To the design office,

Our teams inspect parked vehicles, yards and stairwells before anyone walks up to them. We need a small wheeled ground robot, driven by radio, with a camera arm. We would take about 30 a year.

Ready to drive, it may be 850 mm long, 550 mm wide and 620 mm high, and weigh 25 kg. To crawl under a lorry, we must be able to lower it by hand to 450 mm. The driving camera should look out from at least 450 mm above the floor.

It must do 0.8 m/s, turn on the spot, climb and hold a 25° slope, and get up a 100 mm kerb. It works outdoors in rain and dust, to IP54. Our chargers are for 24 V batteries. Plan for 1.5 hours at an average of 130 W. If the radio falls silent, it must stop within a second.

The arm carries our 1 kg sensor heads. They bolt on with four M4 screws on a 30 mm square, with a 6 mm pilot midway between two of them, and take 12 V at 2 A. The arm must reach 300 mm beyond the robot's own nose and swing 135° to either side. Straight ahead, it must bring the sensor's mounting face down to 120 mm above the floor, so that it gets under the edge of a car. A second camera with a light has to watch the sensor.

People will grab the robot by the nose and haul it out, so there must be a hold there that takes 400 N upward. Whatever carries the driving camera must stand a push of 100 N from the front, the back or the side.

It will be built by a small sheet-metal and machine shop. Their deburring tumbler takes pieces up to 300 mm, and at these numbers hardly any piece repays a tool of its own.

# The design

**1. What the brief loads hardest**

I reckon with 21.7 kg, sensor included: 213 N.
- Slope: 213 × sin 25° = 90 N, plus about 11 N of rolling drag.
- Turning on the spot: the end wheels scrub sideways. With a friction of 0.8, 0.8 × 4 × 35.5 N × 0.219 m = 25 Nm. This sizes the drive.
- Kerb: one tyre takes 400 N upward and 400 N sideways, 400 × (0.042 + 0.092) = 54 Nm at the hull's side.
- Arm: 1 kg at 0.52 m, and 1.2 kg of arm, taken safely at 0.2 m, make 7.5 Nm.

**2. Six wheels, no steering**

Steered wheels can't turn on the spot without a wide lock. Four fixed wheels on the same 438 mm base would ground: with the front pair on the kerb the hull tilts 13°, and the edge meets its floor just behind the middle. A middle pair lifts it over. So there are three rigid axles a side, 219 mm apart, with Ø184 tyres and a 388 mm track. The floor is 55 mm up, and the nose's underside is at 114 mm, so the front tyres meet a 100 mm kerb first.

**3. Two motors, laid diagonally**

A motor with gearhead and brake is 166 mm long, and the hull is 300 mm wide inside. Two can't lie opposite each other, so six wheel motors are out. One motor a side drives the left front and the right rear axle, and chains carry the torque on.
- Turning needs 25 / 0.388 × 0.092 = 5.9 Nm a side. The motor gives 0.14 × 71 × 0.7 = 7 Nm.
- At 100 rpm the robot does π × 0.184 × 100 / 60 = 0.96 m/s.
- Chain 06B on 14 teeth pulls 15 / 0.0214 = 700 N at peak, against a breaking load of nearly 9 kN.
- An Oldham coupling keeps chain pull off the gearhead. An acetal roller lifts each chain's top run and takes up 15.6 mm of wear.

**4. Axles that go in as finished units**

Each Ø12 axle of 420 stainless runs in two 6001 bearings in a turned housing. The housing's spigot is Ø48 and the sprockets are Ø46.2, so the unit is built on the bench and screwed in from outside. A 3.04 mm doubler stiffens the 1.9 mm hull there. The axle's weakest section is the keyway's end under the wheel hub: 400 × 100 / 132 mm³ = 303 MPa in the kerb case, against about 345 MPa for the unhardened steel. That is close, and leaves out the keyway's notch and the drive's torque. So it stays open: the axle must be hardened and tempered, or made thicker, and worked out again with both.

**5. A turntable that leaves its middle to the cables**

A motor in line with the slew axis would block the cables' way. So the turntable is itself an 80-tooth gear, driven by an 18-tooth pinion beside it. Both seats are bored in one 4.76 mm plate under the deck, which fixes their distance of 122.5 mm.
- Torque: 1.5 × 80 / 18 × 0.9 = 6 Nm. On a 25° side slope the outstretched arm needs about 4 Nm.
- The hollow spindle turns in two 6807 bearings, 22 mm apart. If the arm pushes on the floor until its clutch slips, they see 23.5 / 0.022 = 1.1 kN each, about a third of their static rating.
- Motor, encoder and arm cables pass an 18-way slip ring, so slewing doesn't wring them.

**6. One link, swung right over**

An elbow would add a motor and a joint at mid-arm for a motion that nobody asked for. A linear actuator can't cover the swing. The arm lies rearward on the deck and turns up and over through 215°. Two 3.42 mm plates, cranked in outline, clear the deck when stowed.
- Shoulder: 2.3 × 104 / 17 × 0.9 = 12.7 Nm, against 7.5 Nm.
- Both arm drives have self-locking worms, so they hold without brakes. Slip clutches limit the shoulder to 20 Nm, 39 N at the tip besides the arm's own weight.
- The second camera sits between the plates, 225 mm behind the tip, with a lamp close by. The lamp leans 4° toward the mounting face; at 6° it would touch the camera's hood.
- The supply socket lies under the tip's tray, and the sensor's lead comes up through a slot. Standing 28 mm high on the tray, a socket would hide the sensor's lowest 23 mm from the camera.

**7. A mast that folds**

At 500 mm the driving camera sees over the stowed arm, but it has to come down for the 450 mm limit. The Ø22 mast folds rearward. A cross pin stops it upright and lying, and a wire latch holds it upright. A push of 100 N at the sleeve's top gives 21.7 Nm: 1.36 kN on the pin, or 0.95 kN on the latch, which is rated 2 kN.

**8. Keeping water out, and stopping**

The deck is the hull's lid. Its nuts stand 2.1 mm proud and stop the squeeze of the 3 mm foam gasket at 30 %. Axles have lip seals and O-rings. The stop button cuts the motors' contactor, wheel brakes, driver enable and sensor supply without the controller. The controller drops contactor and brakes 0.5 s after the last command.

**Making it, at 30 a year**

- Hull, deck, bumper, walls, trays: 5052 sheet, laser cut, and bent where they need it. Hull pieces are welded, then painted.
- Cheeks, turntable plate, spindle plate: 6061 plate, laser cut. Seats that must agree are bored in one set-up.
- Gears: 7075, laser-cut blanks, hobbed on their bores. Pinions: C45, turned and hobbed.
- Housings, hubs, spacers: turned from 6061 bar.
- Rims: moulded in PA6. At 180 a year they are the pieces that get a mould, with a tapered barrel so they release.
- Where a hand meets cut edges, pieces up to 300 mm are tumbled. The router breaks the edges of deck, arm plates, chin plate and tail wall. The hatch's edges and the chain walls, also too long for the tumbler, must be routed too, before they are bent.
- Bought: tyres, chains, sprockets, bearings, seals, gearmotors, slip ring, cameras, radios, wheel driver, battery and switchgear.

**Putting it together, and getting back in**

1. Weld and paint the hull; press in nuts and studs.
2. Fit doublers and chain rollers, then the six axle units from outside; close the chains.
3. Lower the two chain walls with their motors, so that the couplings slide together.
4. Fit wheel driver, contactor, battery and electronics tray.
5. Build the slew drive onto the deck, and screw the deck down.
6. Fit bumper, turntable with left cheek, arm, right cheek, mast and wheels.

Deck cables have 250 mm to spare, so the deck lifts before it is unplugged. Wheels come off with three screws.

**Check against the brief**

- Size: met, 761 × 480 × 549 mm; the camera lead's loop trails about 20 mm further.
- Lowered to 450 mm: met, 403 mm at the fixed antenna. The folded mast makes the robot about 1.06 m long. Whether it may exceed the 850 mm while it crawls is a question for the buyer before the mast is released: a mast 210 mm shorter would put the camera well under 450 mm.
- 25 kg: the budget is 18 kg, and adding up pieces and fasteners gives nearer 21 kg. To be weighed.
- Camera height: met, about 500 mm.
- Speed: met, 0.96 m/s. Turning on the spot: met at a friction of 0.8 with evenly loaded wheels. If the end wheels carry everything, it takes 8.8 Nm a side, within the motor's 15 Nm peak.
- Slope: climbing met, 4.6 of 7 Nm a side. Holding on the brakes: to be tested.
- Kerb: to be tested; the tyre's radius is less than the kerb, so grip decides.
- 1.5 hours: met with a fresh 24 V, 10 Ah pack, 240 / 130 = 1.8 h. It takes 195 Wh, so a pack that age or cold brings below 81 % falls short; when to replace it is to be laid down.
- Chargers: the pack is 24 V, but lithium-ion, with a 5.5 × 2.1 mm socket. Whether the buyer's chargers suit both is to be asked before release.
- IP54: to be tested.
- Radio loss: motors off and brakes on after 0.5 s; the time to standstill is to be tested.
- Sensor of 1 kg, with its threads, pilot and supply: met.
- Reach: met, 368 mm beyond the bumper to the pilot hole.
- Swing: met, 155° either way with the arm outstretched.
- Mounting face: met, 81 mm above the floor. It then faces down, so a tall sensor must stop higher. The arm slopes at 35°, so under a 150 mm sill only some 80 mm of it goes in.
- Second camera and light: fitted. From the lens, 33.5 mm above the mounting face, the way to the sensor's foot is free. The lamp's axis starts 69 mm above that face and falls by 317 × tan 4° = 22 mm, so it meets the sensor 47 mm above its foot. A lower sensor is lit only by the beam's edge, and the hood shades part of the lamp from the foot: the view is to be tested.
- 400 N at the nose: not shown yet. The stress in the 3.42 mm bumper's legs is to be worked out against a yield of 193 MPa, then tested.
- 100 N on the mast: pin and latch hold, even with the push at the camera's foot (26.9 Nm, 1.7 and 1.2 kN), though the pin will leave a small dent in the aluminium knuckle; the steel foot under a side push and the deck's flap below it are to be tested. The stem and tilt joint above the sleeve have yet to be worked out.

Weak spots that stay open: the gears run open and will collect grit, which their guards must keep out. Battery and chains are reached only by undoing 30 deck screws, two latch screws and two tail bolts; the buyer must say if that will do. Only the controller keeps the outstretched arm off the rear antenna, middle tyres and deck; fixed stops are needed. The mud flap's lip passes 3 mm from the rear tyres; it must be cut back unless the tolerances leave a gap.

Worst is a finger in those gears. So the stop button's knob stands 76 mm from the slew pinion; close behind it, 12 mm away, a hand that reaches for the button could meet the teeth. That doesn't cover the meshes. Both need a guard before release, and here the design still misses its aim. The slew guard has to pass under the left cheek, which sweeps over the mesh's edge some 5 mm above the slew gear, and has to close the mesh from below too, where the turntable's dogs go by. The shoulder guard has 3.4 mm between gear and arm plate, and can go in only after the arm. Both shapes and their fixings are to be worked out. The model doesn't have the guards yet, and its mast is as long as described here.

design.py (build123d, millimetres) builds the pieces and their assembly, and ends with product, the parts list, where each made piece names the folder of its shop programs. Its other words: bodies: what moves as one, the first standing still; joins: how the copies of a body hold; joints: a tree, each at 0 in the pose drawn; stops: copies that meet at the end of a range; couples: gears, screws, belts and cables; rolls: how it runs on the floor; cables: drawn only; order: each copy with the way it comes from, and how far; show: about six seconds of the product at work; along: threaded on before the wire is fixed; yearly: how many are made in a year; spec: the ratings, loads, sizes and flows of such a product; drives: what moves each axis; tools: tool points with their payload. Part 1 of 4:

FILE: design.py
"""Six-wheeled reconnaissance robot with a slewing camera arm. The nose points to -y, the robot's left is +x."""
from math import acos, asin, atan2, cos, degrees, hypot, pi, radians, sin, tan

from build123d import *


# ---------------------------------------------------------------- sizes
# Stock sheet and holes
T_THIN, T_HULL, T_STOUT, T_DOUBLER, T_ARM, T_PLATE, T_BACKING = 1.52, 1.9, 2.28, 3.04, 3.42, 4.76, 6.35
BEND_R = {T_THIN: 1.6, T_HULL: 2, T_STOUT: 2.5, T_ARM: 3.5}
CLEAR = {3: 3.4, 4: 4.5, 5: 5.5, 6: 6.6, 8: 9}
PITCH = {3: 0.5, 4: 0.7, 5: 0.8, 6: 1, 8: 1.25}
CLINCH_HOLE, CLINCH_BODY, STANDOFF_D = {3: 4.2, 4: 5.4, 5: 6.4}, {3: (6.3, 1.5), 4: (7.9, 2), 5: (8.7, 2)}, {3: 4.2, 4: 7.1}
LEAD_IN, SLIP, TIGHT, BONDED, CUT_PLAY = 0.5, 0.02, 0.03, 0.03, 0.3
EDGE_BREAK = 0.3  # cut edges that a hand meets are tumbled or chamfered; they are drawn square
ORING_CORD, ORING_GROOVE_W, ORING_GROOVE_H = 1.5, 2, 1.15  # squeezed 23 %
GROMMET_D, GROMMET_L, GROMMET_GRIP = 9, 5, 0.2
DOWEL_D, DOWEL_L, DOWEL_IN = 4, 10, 5.5
DOWEL_TRAVEL = 0.6  # of two dowels, one places a piece in a round hole and the other clocks it in a slot
PANEL_SEAL_T, SEAL_GAP = 1, 0.8  # the flat seal under each switch and socket, squeezed 20 %

# Hull
HULL_X, HULL_TOP, NOSE_Y, TAIL_Y, KNEE_Z = 152, 187.7, -375, 288, 114
FLOOR_Z, CHIN_Y, CHIN_ANGLE = 55, -304, 55  # below the nose the hull stays inside the circle of the front tyres
ROLL_R = 19
EDGE_R = ROLL_R + T_HULL
FLAT_X, TUB_FRONT, FLOOR_TOP = HULL_X - EDGE_R, NOSE_Y + EDGE_R, FLOOR_Z + T_HULL
FLOOR_FRONT = CHIN_Y + (KNEE_Z - FLOOR_Z) / tan(radians(CHIN_ANGLE))
HATCH_X, HATCH_FRONT, HATCH_REAR = 108, -305, 222
SIDE_SCREWS = [(s * 119, y) for s in (1, -1) for y in (-286, -234, -182, -130, -78, -8, 44, 96, 148, 200, 232)]
NOSE_SCREWS = [(s * x, y) for s in (1, -1) for x, y in ((30, -323), (76, -323), (108, -316))]
TAIL_SCREWS = [(26, 240), (-26, 240)]
DECK_SCREWS = SIDE_SCREWS + NOSE_SCREWS + TAIL_SCREWS
LATCH_Y, LATCH_PITCH = 250, 20
LATCH_SCREWS = [(0, LATCH_Y + s * LATCH_PITCH / 2) for s in (-1, 1)]
RAIL_NUTS, DECK_NUTS = TAIL_SCREWS + LATCH_SCREWS, DECK_SCREWS + LATCH_SCREWS
PILOTS, PILOT_L = [(119, -104), (-119, 174)], 6  # two studs place the deck over its nuts
PANEL_Z, BREATHER_X, SERVICE_X, FUSE_X = 94, -50, 0, 40  # what the tail wall carries stays inside the circle of the rear tyres
FUSE_D, JACK_D, PORT_D, PORT_PITCH = 16, 8, 12, 0.75

# Deck, flap and bumper
GASKET_T, DECK_NUT_L = 3, 4  # the nuts stand proud of the hull and stop the squeeze at 30 %
GASKET_GAP = DECK_NUT_L - T_HULL
DECK_Z = HULL_TOP + GASKET_GAP
DECK_TOP = DECK_Z + T_HULL
DECK_X, DECK_FRONT, DECK_R, FENDER_X, FENDER_FRONT, FENDER_R = 132, -334, 30, 240, 130, 18
FLAP_Y, FLAP_ANGLE, FLAP_SLOPE, FLAP_LOW, LIP_ANGLE, LIP, LIP_X = 298, 56, 48, 119, 35, 18, 205
FLAP_REAR, FLAP_KNEE = FLAP_Y + FLAP_SLOPE * cos(radians(FLAP_ANGLE)), DECK_TOP - FLAP_SLOPE * sin(radians(FLAP_ANGLE))
FLAP_BOLTS = [(86, 135), (-86, 135)]
TAIL_SPACER_D, TAIL_SPACER_L, TAIL_SPIGOT_D, TAIL_SPIGOT_L = 12, FLAP_REAR - T_HULL - TAIL_Y - T_HULL, 7.5, T_HULL
BUMPER_Y, BUMPER_TOP, BUMPER_LOW, BUMPER_X, BUMPER_FACE_X, BUMPER_GAP_X = -428, 200, 163, 128, 88, 104
BUMPER_HOLE_D, BUMPER_HOLES = 20, [s * x for s in (1, -1) for x in (16, 42, 68)]
BUMPER_BOLT_X, BUMPER_BOLT_Y, BUMPER_BOLT_Z = 116, -345, 125
ANTENNA_X, ANTENNA_Y, SMA_D, SMA_PITCH = 120, 258, 6.35, 0.706  # SMA bulkhead socket, 1/4-36
ANTENNA_FOOT, ANTENNA_FOOT_D, ANTENNA_KNUCKLE, ANTENNA_L, WHIP_L, WHIP_LEAN, WHIP_SWING = 3, 21, 30, 208, 217, 66, 5
DECK_WINDOW, DECK_WINDOW_SIZE, CAMERA_SOCKET, CHARGE_SOCKET, CAMERA_PLUG = (-59, 260), (38, 24), (-50, 260), (-71, 260), (9.5, 9)
SWITCH_AT, SWITCH_D, SWITCH_L, SWITCH_LUG_W, SWITCH_LUG_R = (-9, -56), 22, 30, 3, 12.7  # 22 mm panel hole with the notch of IEC 60947-5-1
STOP_AT, STOP_FLANGE, STOP_H, STOP_D, STOP_L, STOP_HOLES = (74, 10), (44, 30), 12, 18, 22, [(16, 0), (-16, 0)]
REST_Y, REST_L, REST_W, REST_H, REST_DIP_R, REST_DIP, REST_SCREWS = 152, 92, 24, 9, 30, 4, [(34, 0), (-34, 0)]

# Wheels; along an axle, sizes count outward from the hull's side
CHAIN_PITCH, SPROCKET_Z, ROLLER_D, LINK_H, CHAIN_IN, CHAIN_OUT = 9.525, 14, 6.35, 8.2, 5.72, 11  # ISO 606 06B-1
SPROCKET_R = CHAIN_PITCH / 2 / sin(pi / SPROCKET_Z)
SPROCKET_TIP_R, SPROCKET_HUB_D, ROLLER_SEAT_R, ROLLER_SEAT_ANGLE, FLANK_R = 23.1, 22, 3.25, 124, 14  # ISO 606 tooth gap
CHAIN_SLACK = 0.3
AXLE_PITCH = 23 * CHAIN_PITCH - CHAIN_SLACK
TYRE_R, TYRE_IN, TYRE_OUT, LUGS, LUG_DEPTH, LUG_GAP = 92, 8, 76, 22, 5, 4.5
AXLE_Z = TYRE_R
RIM_R, BEAD_R, RIM_WALL, RIM_DRAFT, DISH_R, WEB_T = 68, 64, 3, 1, 47, 5
RIM_IN, RIM_LIP = TYRE_IN + 2, TYRE_OUT - 1 - RIM_WALL
CAP_D, WHEEL_PCD = 90, 42
AXLE_D, COLLAR_D, BEARING_D, BEARING_W, RING_D = 12, 16, 28, 8, 17.1  # 6001
HOUSING_D, HOUSING_IN, HOUSING_OUT, FLANGE_D, FLANGE_T, HOUSING_PCD, SHOULDER_D = 34, -16, 30, 74, 5, 64, 24
SPIGOT_D, SPIGOT_L = 48, 5  # wider than a sprocket, so each axle goes in from outside as a finished unit
DOUBLER_W, DOUBLER_TOP_W, DOUBLER_LOW, DOUBLER_WAIST, DOUBLER_TOP = 84, 44, 60, 122, 166  # a post behind each axle, from floor to rolled edge
BEARING_AT, SEAL_W = (-14, 12), 7
CLIP_AT, CLIP_T, CLIP_GROOVE_W, CLIP_GROOVE_D = BEARING_AT[1] + BEARING_W, 1.2, 1.3, 29.4  # DIN 472
HOUSING_ORING, NECK_ORING, BOSS_ORING = 51, 61, 33
HUB_IN, HUB_FACE, HUB_D, HUB_FLANGE_D, HUB_FLANGE_T, HUB_PILOT_D, HUB_PILOT_H, HUB_RECESS_D = 33, 53, 22, 56, 6, 26, 4, 18
LANE_W, TOOTH_W, LANE_TOP = 14, 5.3, -20
LANES = [LANE_TOP - LANE_W * (k + 1) for k in range(2)]
CHAIN_AT = (LANE_TOP - TOOTH_W / 2, LANES[1] + TOOTH_W / 2)
AXLE_IN, AXLE_OUT, AXLE_THREAD = LANES[1] + 0.5, HUB_FACE - 0.5, 12
KEY_W, KEY_L, HUB_KEY_L, MOTOR_KEY_L, KEY_DEPTH, KEYWAY_TO = 4, 25, 18, 12, 2.5, 7.8  # DIN 6885
KEY_AT, HUB_KEY_AT = LANES[0], (HUB_IN + HUB_FACE) / 2
COUPLING_D, COUPLING_DISC_T, COUPLING_BORE, TENON_W, TENON_H = 30, 8, 16, 6, 3.5
CLAMP_AT, CLAMP_SEAT, CLAMP_GAP = (-10.5, LANE_W / 2), 4.5, 1.2  # the coupling's hubs clamp their shafts, so their keys don't pound
# A roller inside each chain lifts its top run; its travel takes up 15.6 mm, 2.7 % of the chain
IDLER_D, IDLER_W, IDLER_SLEEVE_D, IDLER_GAP, IDLER_TRAVEL, IDLER_FOOT_W, IDLER_TOP_W = 24, 21, 10, 22, 42, 38, 19  # the fork passes the connecting link of ISO 606 06B-1
IDLER_AT = SPROCKET_R - LINK_H / 2 - IDLER_D / 2
STRIP_L, STRIP_W, STRIP_T = 100, 15, 2  # under the lower run

# Inside the hull
WALL_X, WALL_FRONT, WALL_REAR, WALL_TOP, WALL_FOOT, WALL_FLANGE, WALL_TAB = 78, -246, 185, 133.8, 22, 16, 24
WALL_WINDOWS, WALL_WINDOW_LOW, WALL_WINDOW_TOP = ((-170, -132), (-124, -56), (-34, 34), (56, 154)), 73, 123
WALL_STUD_X, WALL_STUDS, WALL_NUT_X = 64, (-182, -45, 45, 165), 87
NOTCH_DEPTH, NOTCH_W, NOTCH_R = 6.5, 30, 4  # the inner idler's fork and bolt rise through the wall's flange and the tray
CROSS_Y, CROSS_LEG, CROSS_WALL, TRAY_SCREW_Y = 35, 20, 2, (74, 175)
WALL_NUTS = [s * y for s in (1, -1) for y in (CROSS_Y, *TRAY_SCREW_Y)]
MOTOR_D, MOTOR_L, MOTOR_PILOT_D, MOTOR_PCD, MOTOR_PLUG = 45, 166, 25, 35, (-116, -100)
GEARHEAD_L, BRAKE_L, MOTOR_REST_AT, MOTOR_REST_D, MOTOR_REST_H = 66, 28, 125, 20, 14
BATTERY_W, BATTERY_L, BATTERY_H, BATTERY_LIP, BATTERY_PLAY, PAD_T, PAD_GAP = 100, 120, 70, 16, 0.45, 4, 2.7
BATTERY_Z = FLOOR_TOP + T_THIN + PAD_GAP
DRIVER_AT, CONTACTOR_AT = (-22, 128), (42, 128)
DRIVER_STUDS, CONTACTOR_STUDS = [(x, y) for x in (-26, 26) for y in (-33, 33)], [(0, -21), (0, 21)]
POWER_STUDS = [(DRIVER_AT[0] + x, DRIVER_AT[1] + y) for x, y in DRIVER_STUDS] + [(CONTACTOR_AT[0] + x, CONTACTOR_AT[1] + y) for x, y in CONTACTOR_STUDS]
FLOOR_STUDS = [(s * WALL_STUD_X, s * y) for s in (1, -1) for y in WALL_STUDS] + POWER_STUDS
TRAY_X, TRAY_FRONT, TRAY_REAR, TRAY_TOP = WALL_X + WALL_FLANGE, 64, 215, WALL_TOP + T_THIN
BOARD_Y, BOARD_W, BOARD_L, BOARD_T, BOARD_Z, BOARD_HOLE = 140, 96, 140, 1.6, WALL_TOP + 8, 3.2
BOARD_HOLES = [(x, y) for x in (-43, 43) for y in (-65, 0, 65)]
RADIO_X, RADIO_Y, RADIO_SCREWS = 72, 125, [(0, -29), (0, 29)]
# Connectors of the control board: the middle of each, on the board
PLUGS = {"slew motor": (-27, -63), "shoulder motor": (-11, -63), "arm": (12, -63), "stop": (30, -63), "slew sensors": (-41, -39), "shoulder encoder": (41, -39), "service": (41, -16),
         "radio": (-41, 39), "video": (41, 39), "supply": (-24, 63), "contactor": (-7, 63), "brakes": (7, 63), "wheel driver": (24, 63)}

# Slew
TURRET_Y, TURRET_YAW, SLEW_TOP = -192, 7, 222
SLEW_M, SLEW_Z, SLEW_PINION_Z, SLEW_PINION_ANGLE, SLEW_PINION_W, BACKLASH = 2.5, 80, 18, 49, 6, 0.1
SLEW_GEAR_Z, SLEW_CENTRES = SLEW_TOP - T_PLATE, SLEW_M * (SLEW_Z + SLEW_PINION_Z) / 2
PINION_AT = (SLEW_CENTRES * cos(radians(SLEW_PINION_ANGLE)), TURRET_Y + SLEW_CENTRES * sin(radians(SLEW_PINION_ANGLE)))
SLEW_PINION_AT, WINDOW_D, WINDOW_R = 215.7, 42, 69
SPINDLE_D, SPINDLE_BORE, SPINDLE_FLANGE_D, SPINDLE_FLANGE_T, SPINDLE_PCD, SPINDLE_STEP_D, SPINDLE_LOW = 35, 26, 72, 7, 60, 39, 160
RACE_D, RACE_W, RACE_AT, RACE_RING_D = 47, 7, (175, 197), 39.5  # 6807
RACE_CLIP_T, RACE_CLIP_W, RACE_GROOVE_W, RACE_GROOVE_D = 1.75, 3.9, 1.85, 49.5  # a snap ring without lugs, in the groove of DIN 472
NECK_D, NECK_LOW, NECK_TOP, NECK_FLANGE_D, NECK_FLANGE_T, NECK_PCD, NECK_SHOULDER_D = 57, 172, 209, 84, 5, 72, 44
SPINDLE_CABLES, CABLE_SEAL_Z = [(4, 2, 4), (3, -5, 3), (-4, 0, 4)], 214
SLIP_RING_D, SLIP_RING_L, SLIP_RING_FLANGE_D, SLIP_RING_FLANGE_T, SLIP_RING_PCD, ROTOR_D, ROTOR_L = 22, 33, 44.5, 2.4, 35, 7.8, 9
SHELF_Z, SHELF_END, BRACKET_X, BRACKET_FOOT, BRACKET_W, BRACKET_HOLES = 155.5, -16, 38, 20, 42, [(50, -12), (50, 12)]
LOCK_RING_H, LOCKNUT_H, LOCKNUT_D, SPINDLE_PITCH = 5, 8, 52, 1.5  # KM 7
LOCKNUT_TOP = RACE_AT[0] - LOCK_RING_H
UNDER_Z = DECK_Z - T_PLATE
UNDER_OUTLINE = [(-30, -66, 20), (30, -66, 20), (62, -30, 30), (104, 60, 10), (104, 118, 8), (54, 118, 8), (24, 88, 20), (-24, 88, 15), (-60, 40, 20), (-60, -30, 20)]
UNDER_WINDOWS = [(42, 54, 36), (-28, 54, 26)]
BOSS_D, BOSS_FLANGE_D, BOSS_FLANGE_T, BOSS_H, BOSS_PCD, BOSS_BEARING_D, BOSS_BORE = 36, 58, 4, 21, 46, 26, 20
BOSS_SPIGOT_D, BOSS_SPIGOT_L, BOSS_SEAT, MOTOR_PILOT_H = 30, 6.5, BOSS_H - SEAL_W - BEARING_W, 3  # the plate centres the boss, and the boss the motor
WORM_SHAFT_D, WORM_SHOULDER_D, SMALL_KEY_W, SMALL_KEY_L, SMALL_KEY_DEPTH, SMALL_KEYWAY_TO = 10, 12, 3, 14, 1.8, 6.4  # DIN 6885
# One dog under the gear trips a switch at 170 degrees either way; the other meets a post at 174
DOG_R, STOP_R, POST_ANGLE, POST_H, LIMIT_ANGLE, LIMIT_D, LIMIT_TOP, LIMIT_L = 76, 88, 30, 16, 7, 8, 210.5, 38
POST_AT = (STOP_R * cos(radians(POST_ANGLE)), TURRET_Y + STOP_R * sin(radians(POST_ANGLE)))
DOGS = [(0, -DOG_R), (-POST_AT[0], TURRET_Y - POST_AT[1])]
LIMITS_AT = [(s * DOG_R * sin(radians(LIMIT_ANGLE)), TURRET_Y + DOG_R * cos(radians(LIMIT_ANGLE))) for s in (1, -1)]
SLEW_HEAD_AT, HEAD_SCREW = (-49, TURRET_Y), 7
SLEW_MAGNET_D, MAGNET_T = 64, 2.5
TURRET_TOP = SLEW_TOP + T_PLATE
TURRET_SCREW_R, TURRET_SCREW_ANGLES = 74, (30, 150, 210, 330)
TURRET_CORNER_R = 14  # the plate's front corners pass inside the tips of the slew pinion

# Shoulder and arm; side views count from the pivot: along the stowed arm, and up
PIVOT_Y, PIVOT_Z = -90, 309
ARM_X, RIGHT_CHEEK_X, HUB_NOSE_L, HUB_NOSE_D = 30, -42, 10.5, 19
ARM_IN, GEAR_X = ARM_X - T_ARM, ARM_X + T_ARM
GEAR_OUT = GEAR_X + T_PLATE
SHAFT_D, PIVOT_BEARING_D, PIVOT_BEARING_W, PIVOT_LIP_D, PIVOT_LIP_T, SHAFT_THREAD = 15, 28, 7, 30.5, 1.5, 16  # F6902
PIVOT_SEAT_D = PIVOT_BEARING_D + BONDED
LEFT_CHEEK_X = GEAR_OUT + HUB_NOSE_L + PIVOT_LIP_T
STACK = (RIGHT_CHEEK_X + PIVOT_LIP_T - PIVOT_BEARING_W, LEFT_CHEEK_X - PIVOT_LIP_T + PIVOT_BEARING_W)
SHAFT_L = STACK[1] - STACK[0] - 0.6
PIVOT_CAP_D, PIVOT_CAP_H = 28, 7
LIFT_M, LIFT_Z, LIFT_PINION_Z, LIFT_PINION_W = 1.5, 104, 17, 7
LIFT_CENTRES = LIFT_M * (LIFT_Z + LIFT_PINION_Z) / 2
SPOKE_ANGLE, SPOKE_W, GEAR_RIM_R, GEAR_DISC_R = 22, 16, 67, 31
ARM_HUB_D, ARM_PILOT_D, ARM_PCD, ARM_HUB_THREAD = 46, 20, 36, 10
CHEEK_GAP = 0.5  # the cheeks' cut edges stand clear of the turret plate, so the dowels alone set their height
CHEEK_LOW = TURRET_TOP + CHEEK_GAP - PIVOT_Z
RIGHT_CHEEK = [(8, CHEEK_LOW, 0), (146, CHEEK_LOW, 0), (146, -73, 4), (116, -5, 6), (-32, 25, 19)]
LEFT_CHEEK = [(8, CHEEK_LOW, 0), (146, CHEEK_LOW, 0), (146, -73, 4), (112, 23, 20), (72, 56, 12), (-24, 12, 19)]
CHEEK_LEAD = (108, -65)  # where the motor's cable passes the left cheek
CHEEK_HOLES = [(56, -36), (80, -11), (105, -33), (116, -50)]
BAR_W, BAR_H, BAR_L, BAR_SIDE, BAR_DOWN = 10, 12, 110, (-47, 47), (-28, 28)
BAR_SIDE_DOWELS, BAR_DOWN_DOWELS = (-39, 39), (-19, 19)
BAR_X = (LEFT_CHEEK_X - BAR_W / 2, RIGHT_CHEEK_X + BAR_W / 2)
CHEEK_SCREWS, CHEEK_DOWELS = ([(y - PIVOT_Y, TURRET_TOP + BAR_H / 2 - PIVOT_Z) for y in ys] for ys in (BAR_SIDE, BAR_SIDE_DOWELS))
EAR_R, EAR_ANGLES = 46, (120, 215, 295)
LIFT_EARS = [(EAR_R * cos(radians(a)), EAR_R * sin(radians(a))) for a in EAR_ANGLES]
LIFT_BOSS_D, LIFT_BOSS_T, LIFT_BOSS_PCD, LIFT_BOSS_BORE, LIFT_PILOT_D, LIFT_PILOT_H = 56, 8.5, 44, 22, PIVOT_BEARING_D, 2  # one bore of the cheek centres boss and motor
LIFT_HUB_D, LIFT_HUB_L, LIFT_BEARING_D, LIFT_BEARING_W, LIFT_RECESS_D, LIFT_RECESS_H = 17, 12, 26, 5, 13, 3.3  # 6803
LIFT_HEAD_R, LIFT_MAGNET_BORE, LIFT_MAGNET_D, MAGNET_GROOVE_W, MAGNET_GROOVE_H = 28.5, 46, 58, 6.35, 1
# A dog on a spoke of the gear meets a post on the left cheek before the lamp can meet the bumper
LIFT_RANGE, LIFT_DOG_R, LIFT_DOG_ANGLE, DOG_D, LIFT_POST_D, LIFT_POST_L = 215, 46, SPOKE_ANGLE + 90, 8.5, 10, 11
LIFT_POST_ANGLE = LIFT_DOG_ANGLE + LIFT_RANGE + 2 * degrees(asin((DOG_D + LIFT_POST_D) / 4 / LIFT_DOG_R))
LIFT_DOG, LIFT_POST = ((LIFT_DOG_R * cos(radians(a)), LIFT_DOG_R * sin(radians(a))) for a in (LIFT_DOG_ANGLE, LIFT_POST_ANGLE))
ARM_TIP, TIP_LINE = 522, -90
ARM_OUTLINE = [(ARM_TIP, -81, 3), (378, -81, 150), (300, -57, 0), (148, -13, 0), (45, 14, 60), (-8, 39, 8), (-22, 22, 4), (-52, 22, 14), (-65, 9, 14), (-62, -30, 30),
               (-28, -70, 40), (9, -78, 60), (71, -69, 0), (122, -56, 80), (172, -58, 80), (322, -103, 80), (ARM_TIP, -99, 3)]
ARM_SPACERS = [(340, -82), (180, -39), (41, -24), (-1, -51), (-40, -22)]
ARM_HOLES = [(-8, 27), (34, 6), (94, -9), (322, -73)]
ARM_SPACER_D, ARM_SPACER_THREAD = 10, 9
TIP_SCREWS = [(390 + 25 * k, TIP_LINE) for k in range(6)]
TIP_FRONT, TIP_TOP, TIP_LOW, TIP_SLOTS = 380, -81.5, -96, (436, 484)
PAYLOAD_AT, PAYLOAD_SCREW, PAYLOAD_SIZE = (396, 0), 6, (28, 20, 16)  # under the tray, out of the arm camera's sight
TOOL_AT, TOOL_PITCH, TOOL_PILOT_D = ARM_TIP - 8, 30, 6  # a tool sits on a pilot hole and four M4 threads
TOOL_NUTS = [(TOOL_AT - k * TOOL_PITCH, s * TOOL_PITCH / 2) for k in (0, 1) for s in (1, -1)]
HOOD_FRONT, HOOD_REAR, HOOD_TOP, HOOD_LOW, HOOD_SCREWS = 224, 298, -29, -74, [(242, -52), (284, -66)]
LAMP_X, LAMP_TILT, LAMP_LUG, LAMP_SCREW_X = 12, -4, 6, -12.5

# Mast
MAST_Y, FOLD_Z, TUBE_LOW, TUBE_TOP, TUBE_D, TUBE_WALL = 301, 216, 256, 413, 22, 2
KNUCKLE_D, KNUCKLE_FLATS, HEEL, KNUCKLE_FLAT_TOP, KNUCKLE_SPIGOT, KNUCKLE_BORE, KNUCKLE_BORE_LOW = 26, 22, 19, 18, 20, 12, 18
LEAD_HOLE_AT, KEEPER_AT, KEEPER_FLAT, KEEPER_THREAD, NYLON_T, STOP_PIN_D, STOP_PIN_L = 26, 11, 11.5, 8, 1.6, 6, 30
FOOT_IN, FOOT_WEB, FOOT_SCREWS, STOP_OFF = KNUCKLE_FLATS / 2 + NYLON_T, (6, 45), (12, 38), (KNUCKLE_D + STOP_PIN_D) / 2
FOOT_PINS, FOOT_PIN_D, FOOT_PIN_L = [(-6.5, 21), (6.5, 21)], 5, 40
DRAIN_D, DRAIN_AT, LEAD_D = 3, 17, 3  # the mast drains at its foot, standing or lying
SLEEVE_D, SLEEVE_LOW, SLEEVE_TOP, SLIT_W, SLIT_DEPTH, GLUE_GAP = 28, 401, 433, 1.5, 18, 0.3
RELIEF_D, RELIEF_W = 24, 6  # a groove inside leaves the sleeve's fingers 2 thick at their roots
BACKING_W, BACKING = 60, (5, 44)  # under the flap's slope, from bend to bend
STEM_D, STEM_BORE, STEM_COLLAR_D, STEM_COLLAR_H, TILT_Z, LAP_END, LAP_ROOT, LAP_T = 16, 8, 20, 2, 462, 7, 11, 6
STEM_SLOT, STEM_SLOT_W = (-25, -14), 6.35
# A screw in a groove keeps the stem in; a second one in the groove's floor ends the pan before the lead is wrung
STEM_LOW, PAN_Z, PAN_GROOVE_W, PAN_GROOVE_D, PAN_SCREW_ANGLE, PAN_RANGE = 403, 407, 3.4, 12, 45, 154
LINK_L, STUD_D, STUD_L, STUD_PITCH, CAMERA_TILT = 24, 6.35, 4.5, 1.27, 20  # 1/4-20 camera thread, ISO 1222
LINK_SHOULDER, CAMERA_NUT_H = 17.5, 4  # a nut locks the camera at any heading
CAMERA_R, CAMERA_BOSS = 28, 31
LATCH_PIN, BAIL_D, RAMP_H, RAMP_ANGLE = 7, 3, 11.5, 60  # the rising mast's hook lifts the bail on a ramp


# ---------------------------------------------------------------- sketches and features that several pieces use
def corner(a, b, c, r):
    """Start, middle and end of the arc of radius r that rounds the corner b."""
    u, v = (a - b).normalized(), (c - b).normalized()
    half = radians(u.get_angle(v)) / 2
    return b + u * (r / tan(half)), b + (u + v).normalized() * (r / sin(half) - r), b + v * (r / tan(half))


def outline(points, plane=Plane.XY):
    """A closed face through (x, y) or (x, y, corner radius)."""
    spots = [Vector(*p[:2]) for p in points]
    arcs = [corner(spots[k - 1], spots[k], spots[(k + 1) % len(spots)], p[2]) if len(p) > 2 and p[2] else (spots[k],) for k, p in enumerate(points)]
    edges = []
    for arc, following in zip(arcs, arcs[1:] + arcs[:1]):
        if len(arc) == 3:
            edges.append(Edge.make_three_point_arc(*arc))
        if (following[0] - arc[-1]).length > 1e-6:
            edges.append(Edge.make_line(arc[-1], following[0]))
    face = Face(Wire(edges))
    return plane * (face if face.normal_at().Z > 0 else -face)


def strip(path, t, plane=Plane.XY, radii=None):
    """The section of a bent sheet that lies to the left of path; radii are the inner ones."""
    spots = [Vector(*p) for p in path]
    lefts = [Vector(0, 0, 1).cross(b - a).normalized() for a, b in zip(spots, spots[1:])]
    near, far = [path[0]], [tuple(spots[0] + lefts[0] * t)[:2]]
    for k, (u, v) in enumerate(zip(lefts, lefts[1:])):
        r, turns_left = radii[k] if radii else BEND_R[t], u.cross(v).Z > 0
        across = spots[k + 1] + (u + v) * (t / (1 + u.dot(v)))
        near.append((*path[k + 1], r + t * turns_left))
        far.append((across.X, across.Y, r + t * (not turns_left)))
    return outline([*near, path[-1], tuple(spots[-1] + lefts[-1] * t)[:2], *far[::-1]], plane)


def spun(points):
    """Revolves a half section of (radius, z) about Z."""
    return revolve(outline(points, Plane.XZ), Axis.Z)


def sleeve_section(bore, d, length, edge=0.3):
    r, R = bore / 2, d / 2
    return [(r + edge, 0), (R - edge, 0), (R, edge), (R, length - edge), (R - edge, length), (r + edge, length), (r, length - edge), (r, edge)]


def bolt_circle(pcd, count, start=0, centre=(0, 0)):
    return [(centre[0] + pcd / 2 * cos(radians(start + 360 * k / count)), centre[1] + pcd / 2 * sin(radians(start + 360 * k / count))) for k in range(count)]


def rods(spots, d, start, end, plane=Plane.XY, mode=Mode.ADD):
    """Cylinders at spots of the plane, from start to end along its normal."""
    with Locations(*[plane.location * Pos(x, y, (start + end) / 2) for x, y in spots]):
        Cylinder(d / 2, abs(end - start), mode=mode)


def holes(spots, d, start=-500, end=500, plane=Plane.XY):
    rods(spots, d, start, end, plane, Mode.SUBTRACT)


def tapped(spots, d, face, depth, way=-1, plane=Plane.XY, pitch=None):
    """Blind threads from a face, over a core hole that is two pitches deeper and ends in the drill's point."""
    pitch = pitch or PITCH[d]
    core, floor = (d - pitch) / 2, depth + 2 * pitch
    section = [(0, 0), (d / 2, 0), (d / 2, depth), (core, depth), (core, floor), (0, floor + 0.6 * core)]
    plug = Solid.revolve(outline([(r, face + way * z) for r, z in section], Plane.XZ), 360, Axis.Z)
    add([plane.location * Pos(x, y) * plug for x, y in spots], mode=Mode.SUBTRACT)


def block(x, y, z, mode=Mode.ADD):
    """A box between the limits x, y and z."""
    with Locations((sum(x) / 2, sum(y) / 2, sum(z) / 2)):
        Box(abs(x[1] - x[0]), abs(y[1] - y[0]), abs(z[1] - z[0]), mode=mode)


def hexagon(flats, start, end, mode=Mode.ADD):
    extrude(outline(bolt_circle(flats / cos(pi / 6), 6), Plane.XY.offset(start)), end - start, mode=mode)


def key_outline(width, length, plane):
    return rounded((length, width), width / 2, plane=plane)


def rounded(size, r, centre=(0, 0), plane=Plane.XY):
    """A rectangle with round corners."""
    return outline([(centre[0] + x * size[0] / 2, centre[1] + y * size[1] / 2, r) for x, y in ((-1, -1), (1, -1), (1, 1), (-1, 1))], plane)


def lead_ins(spots, d, face, way):
    """Chamfers the mouths of bores along Z that run from a face along way."""
    cone = Solid.revolve(outline([(0, face), (d / 2 + LEAD_IN, face), (d / 2, face + way * LEAD_IN), (0, face + way * LEAD_IN)], Plane.XZ), 360, Axis.Z)
    add([Pos(x, y) * cone for x, y in spots], mode=Mode.SUBTRACT)


def slotted(spots, d, travel):
    """Holes along Z, drawn out along Y."""
    for x, y in spots:
        extrude(key_outline(d, d + travel, Plane((x, y, 0), (0, 1, 0), (0, 0, 1))), 500, both=True, mode=Mode.SUBTRACT)


def dowel_seats(pair, d):
    """A round hole along Z for the first dowel; for the second a slot as wide, which points at the first."""
    hole, slot = (Vector(*at) for at in pair)
    holes(pair[:1], d)
    extrude(key_outline(d, d + DOWEL_TRAVEL, Plane(slot, slot - hole, (0, 0, 1))), 500, both=True, mode=Mode.SUBTRACT)


def round_groove(inner, outer, start, end):
    revolve(outline([(inner, start), (outer, start), (outer, end), (inner, end)], Plane.XZ), Axis.Z, mode=Mode.SUBTRACT)


def o_ring_groove(bore, face):
    mean = (bore + ORING_CORD) / 2
    round_groove(mean - ORING_GROOVE_W / 2, mean + ORING_GROOVE_W / 2, face, face + ORING_GROOVE_H)


def key_seat(shaft_d, at, width=KEY_W, length=KEY_L, depth=KEY_DEPTH):
    """A closed keyway on the +X side of a shaft along Z."""
    extrude(key_outline(width, length, Plane((shaft_d / 2 - depth, 0, at), (0, 0, 1), (1, 0, 0))), depth + 1, mode=Mode.SUBTRACT)


def open_keyway(width=KEY_W, to=KEYWAY_TO):
    """An open keyway on the +X side of a bore along Z."""
    block((0, to), (-width / 2, width / 2), (-200, 200), Mode.SUBTRACT)


def gear_outline(module, teeth):
    """Involute teeth of 20 degrees, the first on +X."""
    pitch_r, pressure = module * teeth / 2, radians(20)
    base, tip, root = pitch_r * cos(pressure), pitch_r + module, pitch_r - 1.25 * module

    def half(r):
        roll = acos(min(base / r, 1))
        return (pi * module / 2 - BACKLASH) / (2 * pitch_r) + tan(pressure) - pressure - tan(roll) + roll

    def at(r, angle):
        return Vector(r * cos(angle), r * sin(angle))

    flank, edges = (max(base, root), pitch_r, tip), []
    for k in range(teeth):
        a, step = 2 * pi * k / teeth, 2 * pi / teeth
        edges += [Edge.make_three_point_arc(*(at(r, a + s * half(r)) for r in flank)) for s in (-1, 1)]
        edges.append(Edge.make_line(at(tip, a - half(tip)), at(tip, a + half(tip))))
        edges.append(Edge.make_line(at(root, a + half(root)), at(root, a + step - half(root))))
        if root < base:
            edges += [Edge.make_line(at(root, a + s * half(base)), at(base, a + s * half(base))) for s in (-1, 1)]
    return Face(Wire(edges))


def mesh_angle(wheel_teeth, pinion_teeth, wheel_angle, toward):
    """The turn of a pinion that stands at the angle toward from its wheel, so that their teeth mesh."""
    return (toward + 180 - (180 - (toward - wheel_angle) * wheel_teeth) / pinion_teeth) % (360 / pinion_teeth)


def facing(point, way, x_way=None):
    """A place whose Z points along way."""
    return (Plane(point, x_way, way) if x_way else Plane(origin=point, z_dir=way)).location


FRONT = Plane((0, 0, 0), (1, 0, 0), (0, -1, 0))  # (x, z), its normal toward the nose
FLAP = Plane((0, FLAP_Y, DECK_TOP), (1, 0, 0), (0, sin(radians(FLAP_ANGLE)), cos(radians(FLAP_ANGLE))))  # y runs down the flap's slope
ORIGIN = [(0, 0)]
AXLES_YZ = [(y, AXLE_Z) for y in (-AXLE_PITCH, 0, AXLE_PITCH)]
ANTENNAS = [(ANTENNA_X, ANTENNA_Y), (-ANTENNA_X, ANTENNA_Y)]
NECK_SCREWS, BOSS_SCREWS = bolt_circle(NECK_PCD, 6, 30, (0, TURRET_Y)), bolt_circle(BOSS_PCD, 4, 45, PINION_AT)
TURRET_SCREWS = [(TURRET_SCREW_R * cos(radians(a)), TURRET_SCREW_R * sin(radians(a))) for a in TURRET_SCREW_ANGLES]
BUMPER_TOP_BOLTS = [(s * BUMPER_BOLT_X, BUMPER_BOLT_Y) for s in (1, -1)]
BUMPER_LOW_BOLTS = [(s * BUMPER_BOLT_X, BUMPER_BOLT_Z) for s in (1, -1)]


def shifted(spots, by):
    return [(x + by[0], y + by[1]) for x, y in spots]


STOP_SCREWS, BRACKET_SCREWS = shifted(STOP_HOLES, STOP_AT), shifted(BRACKET_HOLES, (0, TURRET_Y))
LIFT_BOSS_SCREWS, SLIP_RING_SCREWS = bolt_circle(LIFT_BOSS_PCD, 3), bolt_circle(SLIP_RING_PCD, 3)
TURRET_DOWELS = [(x, y) for x in BAR_X for y in BAR_DOWN_DOWELS]
SLEW_HEAD_SCREWS = shifted([(0, -HEAD_SCREW), (0, HEAD_SCREW)], SLEW_HEAD_AT)
LIFT_HEAD_SCREWS = [(LIFT_HEAD_R, -HEAD_SCREW), (LIFT_HEAD_R, HEAD_SCREW)]
MODULE_SCREWS = [p for s in (1, -1) for p in shifted(RADIO_SCREWS, (s * RADIO_X, RADIO_Y))]
TRAY_SCREWS = [(s * WALL_NUT_X, y) for s in (1, -1) for y in TRAY_SCREW_Y]


# ---------------------------------------------------------------- hull
def make_hull_tub():
    relief_z = FLOOR_TOP + BEND_R[T_HULL] + 0.5
    relief_y = CHIN_Y + (KNEE_Z - relief_z) / tan(radians(CHIN_ANGLE))
    with BuildPart() as p:
        path = [(-HATCH_X, HULL_TOP), (-HULL_X, HULL_TOP), (-HULL_X, FLOOR_Z), (HULL_X, FLOOR_Z), (HULL_X, HULL_TOP), (HATCH_X, HULL_TOP)]
        extrude(strip(path, T_HULL, FRONT.offset(-TAIL_Y), (ROLL_R, BEND_R[T_HULL], BEND_R[T_HULL], ROLL_R)), TAIL_Y - TUB_FRONT)
        undercut = [(NOSE_Y, KNEE_Z), (CHIN_Y, KNEE_Z), (relief_y, relief_z), (FLOOR_FRONT, relief_z), (FLOOR_FRONT, 0), (NOSE_Y, 0)]
        extrude(outline(undercut, Plane.YZ), HULL_X + 1, both=True, mode=Mode.SUBTRACT)
        block((-FLAT_X, FLAT_X), (NOSE_Y, HATCH_FRONT), (KNEE_Z, DECK_Z), Mode.SUBTRACT)
        holes(AXLES_YZ, SPIGOT_D + CUT_PLAY, plane=Plane.YZ)
        holes([spot for axle in AXLES_YZ for spot in bolt_circle(HOUSING_PCD, 4, 45, axle)], CLEAR[5], plane=Plane.YZ)
        holes(SIDE_SCREWS, STANDOFF_D[4], KNEE_Z)
        holes(PILOTS, DOWEL_D, KNEE_Z)
        holes(ANTENNAS, PORT_D, KNEE_Z)
        holes(FLOOR_STUDS, 4, end=KNEE_Z)
    return p.part


def make_nose_wall():
    with BuildPart() as p:
        plan = [(-HULL_X, TUB_FRONT), (-HULL_X, NOSE_Y), (HULL_X, NOSE_Y), (HULL_X, TUB_FRONT)]
        extrude(strip(plan, T_HULL, Plane.XY.offset(KNEE_Z), (ROLL_R, ROLL_R)), HULL_TOP - EDGE_R - KNEE_Z)
        extrude(strip([(HATCH_FRONT, HULL_TOP), (NOSE_Y, HULL_TOP), (NOSE_Y, KNEE_Z)], T_HULL, Plane.YZ, (ROLL_R,)), FLAT_X, both=True)
        holes(NOSE_SCREWS, STANDOFF_D[4])
        holes(BUMPER_TOP_BOLTS, CLINCH_HOLE[5])
        holes(BUMPER_LOW_BOLTS, CLINCH_HOLE[5], plane=FRONT)
    return p.part


def make_ball_corner():
    with BuildPart() as p:
        Sphere(EDGE_R)
        block((0, EDGE_R), (0, EDGE_R), (0, EDGE_R), Mode.INTERSECT)
    return p.part


def make_chin_plate():
    with BuildPart() as p:
        extrude(strip([(FLOOR_FRONT, FLOOR_Z), (CHIN_Y, KNEE_Z), (NOSE_Y, KNEE_Z)], T_HULL, Plane.YZ), HULL_X, both=True)
        extrude(outline([(-HULL_X, NOSE_Y, EDGE_R), (HULL_X, NOSE_Y, EDGE_R), (HULL_X, 0), (-HULL_X, 0)]), HULL_TOP, mode=Mode.INTERSECT)
    return p.part


def make_tail_wall():
    low_r = BEND_R[T_HULL] + T_HULL
    with BuildPart() as p:
        extrude(outline([(-HULL_X, FLOOR_Z, low_r), (HULL_X, FLOOR_Z, low_r), (HULL_X, HULL_TOP, EDGE_R), (-HULL_X, HULL_TOP, EDGE_R)]), T_HULL)
        for x, d in ((BREATHER_X, PORT_D), (SERVICE_X, PORT_D), (FUSE_X, FUSE_D)):
            holes([(x, PANEL_Z)], d + CUT_PLAY)
        holes(FLAP_BOLTS, CLINCH_HOLE[5])
    return p.part


def make_tail_rail():
    with BuildPart() as p:
        block((-HATCH_X, HATCH_X), (HATCH_REAR, TAIL_Y), (0, T_HULL))
        holes(RAIL_NUTS, STANDOFF_D[4])
        holes([CAMERA_SOCKET], PORT_D + CUT_PLAY)
        holes([CHARGE_SOCKET], JACK_D + CUT_PLAY)
    return p.part


def make_deck():
    lip = (FLAP_REAR - LIP * sin(radians(LIP_ANGLE)), FLAP_LOW - LIP * cos(radians(LIP_ANGLE)))
    half = [(DECK_X, DECK_FRONT, DECK_R), (DECK_X, FENDER_FRONT, 3), (FENDER_X, FENDER_FRONT, FENDER_R), (FENDER_X, FLAP_REAR + 1, 0)]
    with BuildPart() as p:
        extrude(strip([lip, (FLAP_REAR, FLAP_LOW), (FLAP_REAR, FLAP_KNEE), (FLAP_Y, DECK_TOP), (DECK_FRONT, DECK_TOP)], T_HULL, Plane.YZ), FENDER_X, both=True)
        extrude(outline(half + [(-x, y, r) for x, y, r in half[::-1]]), DECK_TOP + 1, mode=Mode.INTERSECT)
        for s in (1, -1):
            cut = [(s * (FENDER_X + 1), FLAP_KNEE - 9), (s * FENDER_X, FLAP_KNEE - 9), (s * LIP_X, FLAP_LOW + 5), (s * LIP_X, 0), (s * (FENDER_X + 1), 0)]
            extrude(outline(cut, FRONT.offset(-FLAP_REAR - 1)), LIP + 2, dir=(0, -1, 0), mode=Mode.SUBTRACT)
        holes([*DECK_NUTS, *NECK_SCREWS, *BOSS_SCREWS, *STOP_SCREWS, *shifted(REST_SCREWS, (0, REST_Y))], CLEAR[4])
        holes(PILOTS[:1], DOWEL_D + CUT_PLAY)
        slotted(PILOTS[1:], DOWEL_D + CUT_PLAY, 1)
        holes([(0, TURRET_Y)], NECK_D + CUT_PLAY)
        holes([PINION_AT], BOSS_SPIGOT_D + CUT_PLAY)
        holes([POST_AT], CLEAR[6])
        holes(LIMITS_AT, LIMIT_D + 0.4)
        holes(SLEW_HEAD_SCREWS, CLEAR[3])
        holes([STOP_AT], STOP_D + 1)
        holes([SWITCH_AT], SWITCH_D + CUT_PLAY)
        extrude(key_outline(SWITCH_LUG_W + CUT_PLAY, 2 * SWITCH_LUG_W, Plane((SWITCH_AT[0] + SWITCH_LUG_R + CUT_PLAY - SWITCH_LUG_W, SWITCH_AT[1], DECK_Z))), T_HULL, mode=Mode.SUBTRACT)
        extrude(rounded(DECK_WINDOW_SIZE, 2, DECK_WINDOW, Plane.XY.offset(DECK_Z)), T_HULL, mode=Mode.SUBTRACT)
        holes(ANTENNAS, SMA_D + CUT_PLAY)
        holes([(0, s) for s in FOOT_SCREWS], CLEAR[5], -5, 1, FLAP)
        holes(FOOT_PINS, FOOT_PIN_D + CUT_PLAY, -5, 1, FLAP)
        holes(FLAP_BOLTS, TAIL_SPIGOT_D + CUT_PLAY, plane=FRONT)
    return p.part


def make_deck_gasket():
    x, front = DECK_X - 1, DECK_FRONT + 1
    with BuildPart() as p:
        extrude(outline([(-x, front, DECK_R), (x, front, DECK_R), (x, TAIL_Y, 3), (-x, TAIL_Y, 3)]), GASKET_T)
        extrude(outline([(-HATCH_X, HATCH_FRONT, 5), (HATCH_X, HATCH_FRONT, 5), (HATCH_X, HATCH_REAR, 5), (-HATCH_X, HATCH_REAR, 5)]), GASKET_T, mode=Mode.SUBTRACT)
        extrude(rounded(DECK_WINDOW_SIZE, 2, DECK_WINDOW), GASKET_T, mode=Mode.SUBTRACT)
        holes(DECK_NUTS + PILOTS, STANDOFF_D[4] + 0.9)
        holes(ANTENNAS, PORT_D)
    return p.part


def make_bumper():
    foot_z, tab_y = HULL_TOP + T_ARM, NOSE_Y - T_ARM
    path = [(BUMPER_BOLT_Y + 9, foot_z), (BUMPER_BOLT_Y - 20, foot_z), (BUMPER_Y, BUMPER_TOP), (BUMPER_Y, BUMPER_LOW), (tab_y, BUMPER_BOLT_Z + 14), (tab_y, BUMPER_BOLT_Z - 9)]
    with BuildPart() as p:
        extrude(strip(path, T_ARM, Plane.YZ), BUMPER_X, both=True)
        for face, hull in ((path[2], path[1]), (path[3], path[4])):
            along = Vector(0, hull[0] - face[0], hull[1] - face[1])
            flange, end = Plane((0, *face), (1, 0, 0), Vector(1, 0, 0).cross(along)), along.length
            for s in (1, -1):
                taper = [(s * BUMPER_FACE_X, -9), (s * BUMPER_FACE_X, 9), (s * BUMPER_X, end - 6), (s * (BUMPER_X + 5), end - 6), (s * (BUMPER_X + 5), -9)]
                extrude(outline(taper, flange), 8, both=True, mode=Mode.SUBTRACT)
            grip = [(BUMPER_FACE_X - 14, 16, 8), (BUMPER_GAP_X, end - 12, 8), (BUMPER_GAP_X, end + 3, 0)]
            extrude(outline(grip + [(-x, y, r) for x, y, r in grip[::-1]], flange), 8, both=True, mode=Mode.SUBTRACT)
        for s in (1, -1):
            block((s * BUMPER_FACE_X, s * HULL_X), (BUMPER_Y - 1, BUMPER_Y + 6), (BUMPER_LOW - 9, BUMPER_TOP + 1), Mode.SUBTRACT)
        block((-BUMPER_GAP_X, BUMPER_GAP_X), (NOSE_Y + 8, 0), (BUMPER_LOW, BUMPER_TOP), Mode.SUBTRACT)
        block((-BUMPER_GAP_X, BUMPER_GAP_X), (tab_y - 1, 0), (KNEE_Z, BUMPER_LOW), Mode.SUBTRACT)
        holes([(x, (BUMPER_TOP + BUMPER_LOW) / 2) for x in BUMPER_HOLES], BUMPER_HOLE_D, -BUMPER_Y - 5, plane=FRONT)
        holes(BUMPER_TOP_BOLTS, CLEAR[5] + 0.5)
        holes(BUMPER_LOW_BOLTS, CLEAR[5] + 0.5, plane=FRONT)
    return p.part


def post_section(d, length, edge=0.4):
    return [(0, 0), (d / 2 - edge, 0), (d / 2, edge), (d / 2, length - edge), (d / 2 - edge, length), (0, length)]


def tail_spacer_section():
    r, spigot, bore, top, c = TAIL_SPACER_D / 2, TAIL_SPIGOT_D / 2, CLEAR[5] / 2, TAIL_SPACER_L + TAIL_SPIGOT_L, 0.3
    return [(bore, 0), (r - 1, 0), (r, 1), (r, TAIL_SPACER_L), (spigot, TAIL_SPACER_L), (spigot, top - c), (spigot - c, top), (bore, top)]


def make_tail_spacer():
    with BuildPart() as p:
        spun(tail_spacer_section())
    return p.part


def make_arm_rest():
    with BuildPart() as p:
        extrude(rounded((REST_L, REST_W), 3), REST_H)
        holes([(0, REST_H - REST_DIP + REST_DIP_R)], 2 * REST_DIP_R, plane=FRONT)
        holes(REST_SCREWS, 4)
    return p.part


# ---------------------------------------------------------------- inside the hull
def make_axle_doubler():  # X points up
    half = [(DOUBLER_LOW - AXLE_Z, DOUBLER_W / 2, 8), (DOUBLER_WAIST - AXLE_Z, DOUBLER_W / 2, 25), (DOUBLER_TOP - AXLE_Z, DOUBLER_TOP_W / 2, 8)]
    with BuildPart() as p:
        extrude(outline(half + [(x, -y, r) for x, y, r in half[::-1]]), T_DOUBLER)
        holes(ORIGIN, SPIGOT_D + CUT_PLAY)
        holes(bolt_circle(HOUSING_PCD, 4, 45), CLINCH_HOLE[5])
    return p.part

def make_idler_cheek():  # a fork; each cheek is welded from the middle of the hull, the farther one first; Y points up from the height of the axles
    floor, top = FLOOR_TOP - AXLE_Z, IDLER_AT + IDLER_TRAVEL + 6
    with BuildPart() as p:
        extrude(outline([(-IDLER_FOOT_W / 2, floor), (IDLER_FOOT_W / 2, floor), (IDLER_TOP_W / 2, top, 4), (-IDLER_TOP_W / 2, top, 4)]), T_HULL)
        slotted([(0, IDLER_AT + IDLER_TRAVEL)], CLEAR[5], 2 * IDLER_TRAVEL)
    return p.part


def idler_notch():
    extrude(rounded((2 * NOTCH_DEPTH, NOTCH_W), NOTCH_R, (TRAY_X, AXLE_PITCH / 2)), WALL_TOP, mode=Mode.SUBTRACT)


def make_chain_wall():
    inner, section = WALL_X - T_HULL, [(WALL_X - WALL_FOOT, FLOOR_TOP), (WALL_X, FLOOR_TOP), (WALL_X, WALL_TOP - T_HULL), (WALL_X + WALL_FLANGE, WALL_TOP - T_HULL)]
    with BuildPart() as p:
        extrude(strip(section, T_HULL, FRONT.offset(-WALL_REAR)), WALL_REAR - WALL_FRONT)
        edges = [WALL_FRONT - 1, *(y + s * WALL_TAB / 2 for y in WALL_STUDS for s in (-1, 1)), WALL_REAR + 1]
        for gap in zip(edges[::2], edges[1::2]):
            block((0, WALL_X + 1), gap, (FLOOR_Z, FLOOR_TOP + 6.5), Mode.SUBTRACT)
        holes([(WALL_STUD_X, y) for y in WALL_STUDS], CLEAR[4])
        holes([(WALL_NUT_X, y) for y in WALL_NUTS], CLINCH_HOLE[4])
        idler_notch()
        for front, rear in WALL_WINDOWS:
            size, middle = (rear - front, WALL_WINDOW_TOP - WALL_WINDOW_LOW), ((front + rear) / 2, (WALL_WINDOW_LOW + WALL_WINDOW_TOP) / 2)
            extrude(rounded(size, 8, middle, Plane.YZ.offset(inner)), T_HULL, mode=Mode.SUBTRACT)
        holes([(-AXLE_PITCH, AXLE_Z)], MOTOR_PILOT_D + CUT_PLAY, inner - 1, plane=Plane.YZ)
        holes(bolt_circle(MOTOR_PCD, 4, 45, (-AXLE_PITCH, AXLE_Z)), CLEAR[4], inner - 1, plane=Plane.YZ)
    return p.part


def make_battery_tray():
    x, y, r = BATTERY_W / 2 + BATTERY_PLAY + T_THIN, BATTERY_L / 2 + BATTERY_PLAY + T_THIN, BEND_R[T_THIN] + T_THIN
    with BuildPart() as p:
        extrude(strip([(-x, BATTERY_LIP), (-x, 0), (x, 0), (x, BATTERY_LIP)], T_THIN, FRONT), y - r - 2, both=True)
        extrude(strip([(-y, BATTERY_LIP), (-y, 0), (y, 0), (y, BATTERY_LIP)], T_THIN, Plane.YZ), x - r - 2, both=True)
        extrude(rounded((BATTERY_W - 16, 2 * CROSS_Y - CROSS_LEG - 2), 8), T_THIN, mode=Mode.SUBTRACT)
    return p.part


def make_battery_pad():
    with BuildPart() as p:
        block((-BATTERY_W / 2 + 5, BATTERY_W / 2 - 5), (-CROSS_LEG / 2, CROSS_LEG / 2), (0, PAD_T))
    return p.part


def make_cross_member():
    with BuildPart() as p:
        extrude(outline([(0, 0), (CROSS_LEG, 0), (CROSS_LEG, CROSS_WALL), (CROSS_WALL, CROSS_WALL), (CROSS_WALL, CROSS_LEG), (0, CROSS_LEG)], Plane.YZ), TRAY_X, both=True)
        holes([(s * WALL_NUT_X, CROSS_LEG / 2) for s in (1, -1)], CLEAR[4])
    return p.part


def make_electronics_tray():
    with BuildPart() as p:
        extrude(outline([(-TRAY_X, TRAY_FRONT, 5), (TRAY_X, TRAY_FRONT, 5), (TRAY_X, TRAY_REAR, 5), (-TRAY_X, TRAY_REAR, 5)]), T_THIN)
        holes(TRAY_SCREWS, CLEAR[4] + 0.5)
        holes(shifted(BOARD_HOLES, (0, BOARD_Y)), STANDOFF_D[3])
        holes(MODULE_SCREWS, CLINCH_HOLE[3])
        extrude(rounded((BOARD_W - 26, BOARD_L - 16), 10, (0, BOARD_Y)), T_THIN, mode=Mode.SUBTRACT)
        idler_notch()
    return p.part


def make_control_board():
    with BuildPart() as p:
        block((-BOARD_W / 2, BOARD_W / 2), (-BOARD_L / 2, BOARD_L / 2), (0, BOARD_T))
        holes(BOARD_HOLES, BOARD_HOLE)
    return p.part


# ---------------------------------------------------------------- axles and wheels
def axle_section(stock=0):
    r, collar, c = AXLE_D / 2 - 0.005 + stock, COLLAR_D / 2 + stock, LEAD_IN
    return [(0, AXLE_IN), (r - c - stock, AXLE_IN), (r, AXLE_IN + c + stock), (r, CLIP_AT), (collar - c - stock, CLIP_AT), (collar, CLIP_AT + c + stock), (collar, HUB_IN - c - stock),
            (collar - c - stock, HUB_IN), (r, HUB_IN), (r, AXLE_OUT - c - stock), (r - c - stock, AXLE_OUT), (0, AXLE_OUT)]


def make_axle():
    with BuildPart() as p:
        spun(axle_section())
        tapped(ORIGIN, 5, AXLE_IN, AXLE_THREAD, 1)
        tapped(ORIGIN, 5, AXLE_OUT, AXLE_THREAD)
        key_seat(AXLE_D, KEY_AT)
        key_seat(AXLE_D, HUB_KEY_AT, length=HUB_KEY_L)
    return p.part


def axle_housing_section():
    r, spigot, bore, c = HOUSING_D / 2, SPIGOT_D / 2, BEARING_D / 2, LEAD_IN
    return [(SHOULDER_D / 2, HOUSING_IN), (r - c, HOUSING_IN), (r, HOUSING_IN + c), (r, -SPIGOT_L), (spigot - 1, -SPIGOT_L), (spigot, 1 - SPIGOT_L), (spigot, 0), (FLANGE_D / 2, 0), (FLANGE_D / 2, FLANGE_T - c),
            (FLANGE_D / 2 - c, FLANGE_T), (r, FLANGE_T), (r, HOUSING_OUT - c), (r - c, HOUSING_OUT), (bore + c, HOUSING_OUT), (bore, HOUSING_OUT - c), (bore, BEARING_AT[0]), (SHOULDER_D / 2, BEARING_AT[0])]


def make_axle_housing():
    with BuildPart() as p:
        spun(axle_housing_section())
        holes(ORIGIN, CLIP_GROOVE_D, CLIP_AT, CLIP_AT + CLIP_GROOVE_W)
        o_ring_groove(HOUSING_ORING, 0)
        holes(bolt_circle(HOUSING_PCD, 4, 45), CLEAR[5])
    return p.part


# Bore, outside and length of the plain spacers
SPACERS = {"Inner spacer": (AXLE_D + 0.1, COLLAR_D, BEARING_AT[1] - BEARING_AT[0] - BEARING_W),
           "Outer spacer": (SHOULDER_D + 1, BEARING_D - 0.1, BEARING_AT[1] - BEARING_AT[0] - BEARING_W),
           "Axle collar": (AXLE_D + 0.1, COLLAR_D, BEARING_AT[0] - LANE_TOP),
           "Lane spacer": (AXLE_D + 0.1, COLLAR_D + 4, LANE_W),
           "Idler": (IDLER_SLEEVE_D + 0.1, IDLER_D, IDLER_W),
           "Idler sleeve": (CLEAR[5], IDLER_SLEEVE_D, IDLER_GAP),
           "Spindle inner spacer": (SPINDLE_D + 0.1, SPINDLE_STEP_D, RACE_AT[1] - RACE_AT[0] - RACE_W),
           "Spindle outer spacer": (NECK_SHOULDER_D - 0.5, RACE_D - 0.1, RACE_AT[1] - RACE_AT[0] - RACE_W),
           "Lock ring": (SPINDLE_D + 0.1, SPINDLE_STEP_D, LOCK_RING_H),
           "Stop post": (6.2, 10, POST_H)}


def make_spacer(name):
    with BuildPart() as p:
        spun(sleeve_section(*SPACERS[name]))
    return p.part


def make_lane_spacer():
    with BuildPart() as p:
        spun(sleeve_section(*SPACERS["Lane spacer"]))
        open_keyway()
    return p.part


def wheel_hub_section():
    r, bore, c, top = HUB_D / 2, AXLE_D / 2, LEAD_IN, HUB_FACE + HUB_PILOT_H
    return [(bore + c, HUB_IN), (r - c, HUB_IN), (r, HUB_IN + c), (r, HUB_FACE - HUB_FLANGE_T), (HUB_FLANGE_D / 2, HUB_FACE - HUB_FLANGE_T), (HUB_FLANGE_D / 2, HUB_FACE - c), (HUB_FLANGE_D / 2 - c, HUB_FACE),
            (HUB_PILOT_D / 2, HUB_FACE), (HUB_PILOT_D / 2, top - c), (HUB_PILOT_D / 2 - c, top), (HUB_RECESS_D / 2, top), (HUB_RECESS_D / 2, HUB_FACE), (bore, HUB_FACE), (bore, HUB_IN + c)]


def make_wheel_hub():
    with BuildPart() as p:
        spun(wheel_hub_section())
        open_keyway()
        holes(bolt_circle(WHEEL_PCD, 3), 5)
    return p.part


def make_rim():
    bore, outer, web, barrel = HUB_PILOT_D / 2 + 0.2, RIM_LIP + RIM_WALL, HUB_FACE + WEB_T, BEAD_R - RIM_WALL - 0.6
    under, seat = web - RIM_WALL, HUB_FLANGE_D / 2
    with BuildPart() as p:
        spun([(bore, HUB_FACE), (bore + 2, HUB_FACE), (bore + 2.5, under, 0.8), (seat - 1.8, under, 0.4), (seat - 1.6, HUB_FACE), (seat, HUB_FACE), (seat + 0.5, under, 0.8), (DISH_R + 3, under, 6), (barrel, web + 4.5, 1),
              (barrel + RIM_DRAFT, RIM_IN), (BEAD_R - RIM_DRAFT - 0.5, RIM_IN), (BEAD_R - RIM_DRAFT, RIM_IN + 1), (BEAD_R, RIM_LIP), (RIM_R, RIM_LIP),
              (RIM_R, outer, 1), (RIM_R - 5.5, outer, 2), (barrel + 1, web + 7, 4), (DISH_R + 2, web, 4), (bore, web)])
        rods(bolt_circle(WHEEL_PCD, 3), 12, HUB_FACE, under)
        holes(bolt_circle(WHEEL_PCD, 3), CLEAR[5])
    return p.part


def make_hub_cap():
    with BuildPart() as p:
        rods(ORIGIN, CAP_D, 0, T_THIN)
        holes(bolt_circle(WHEEL_PCD, 3), CLEAR[5])
    return p.part


# ---------------------------------------------------------------- slew
UNDER_SEATS = [((0, TURRET_Y), NECK_D), (PINION_AT, BOSS_SPIGOT_D)]  # they set the centres of the slew gears
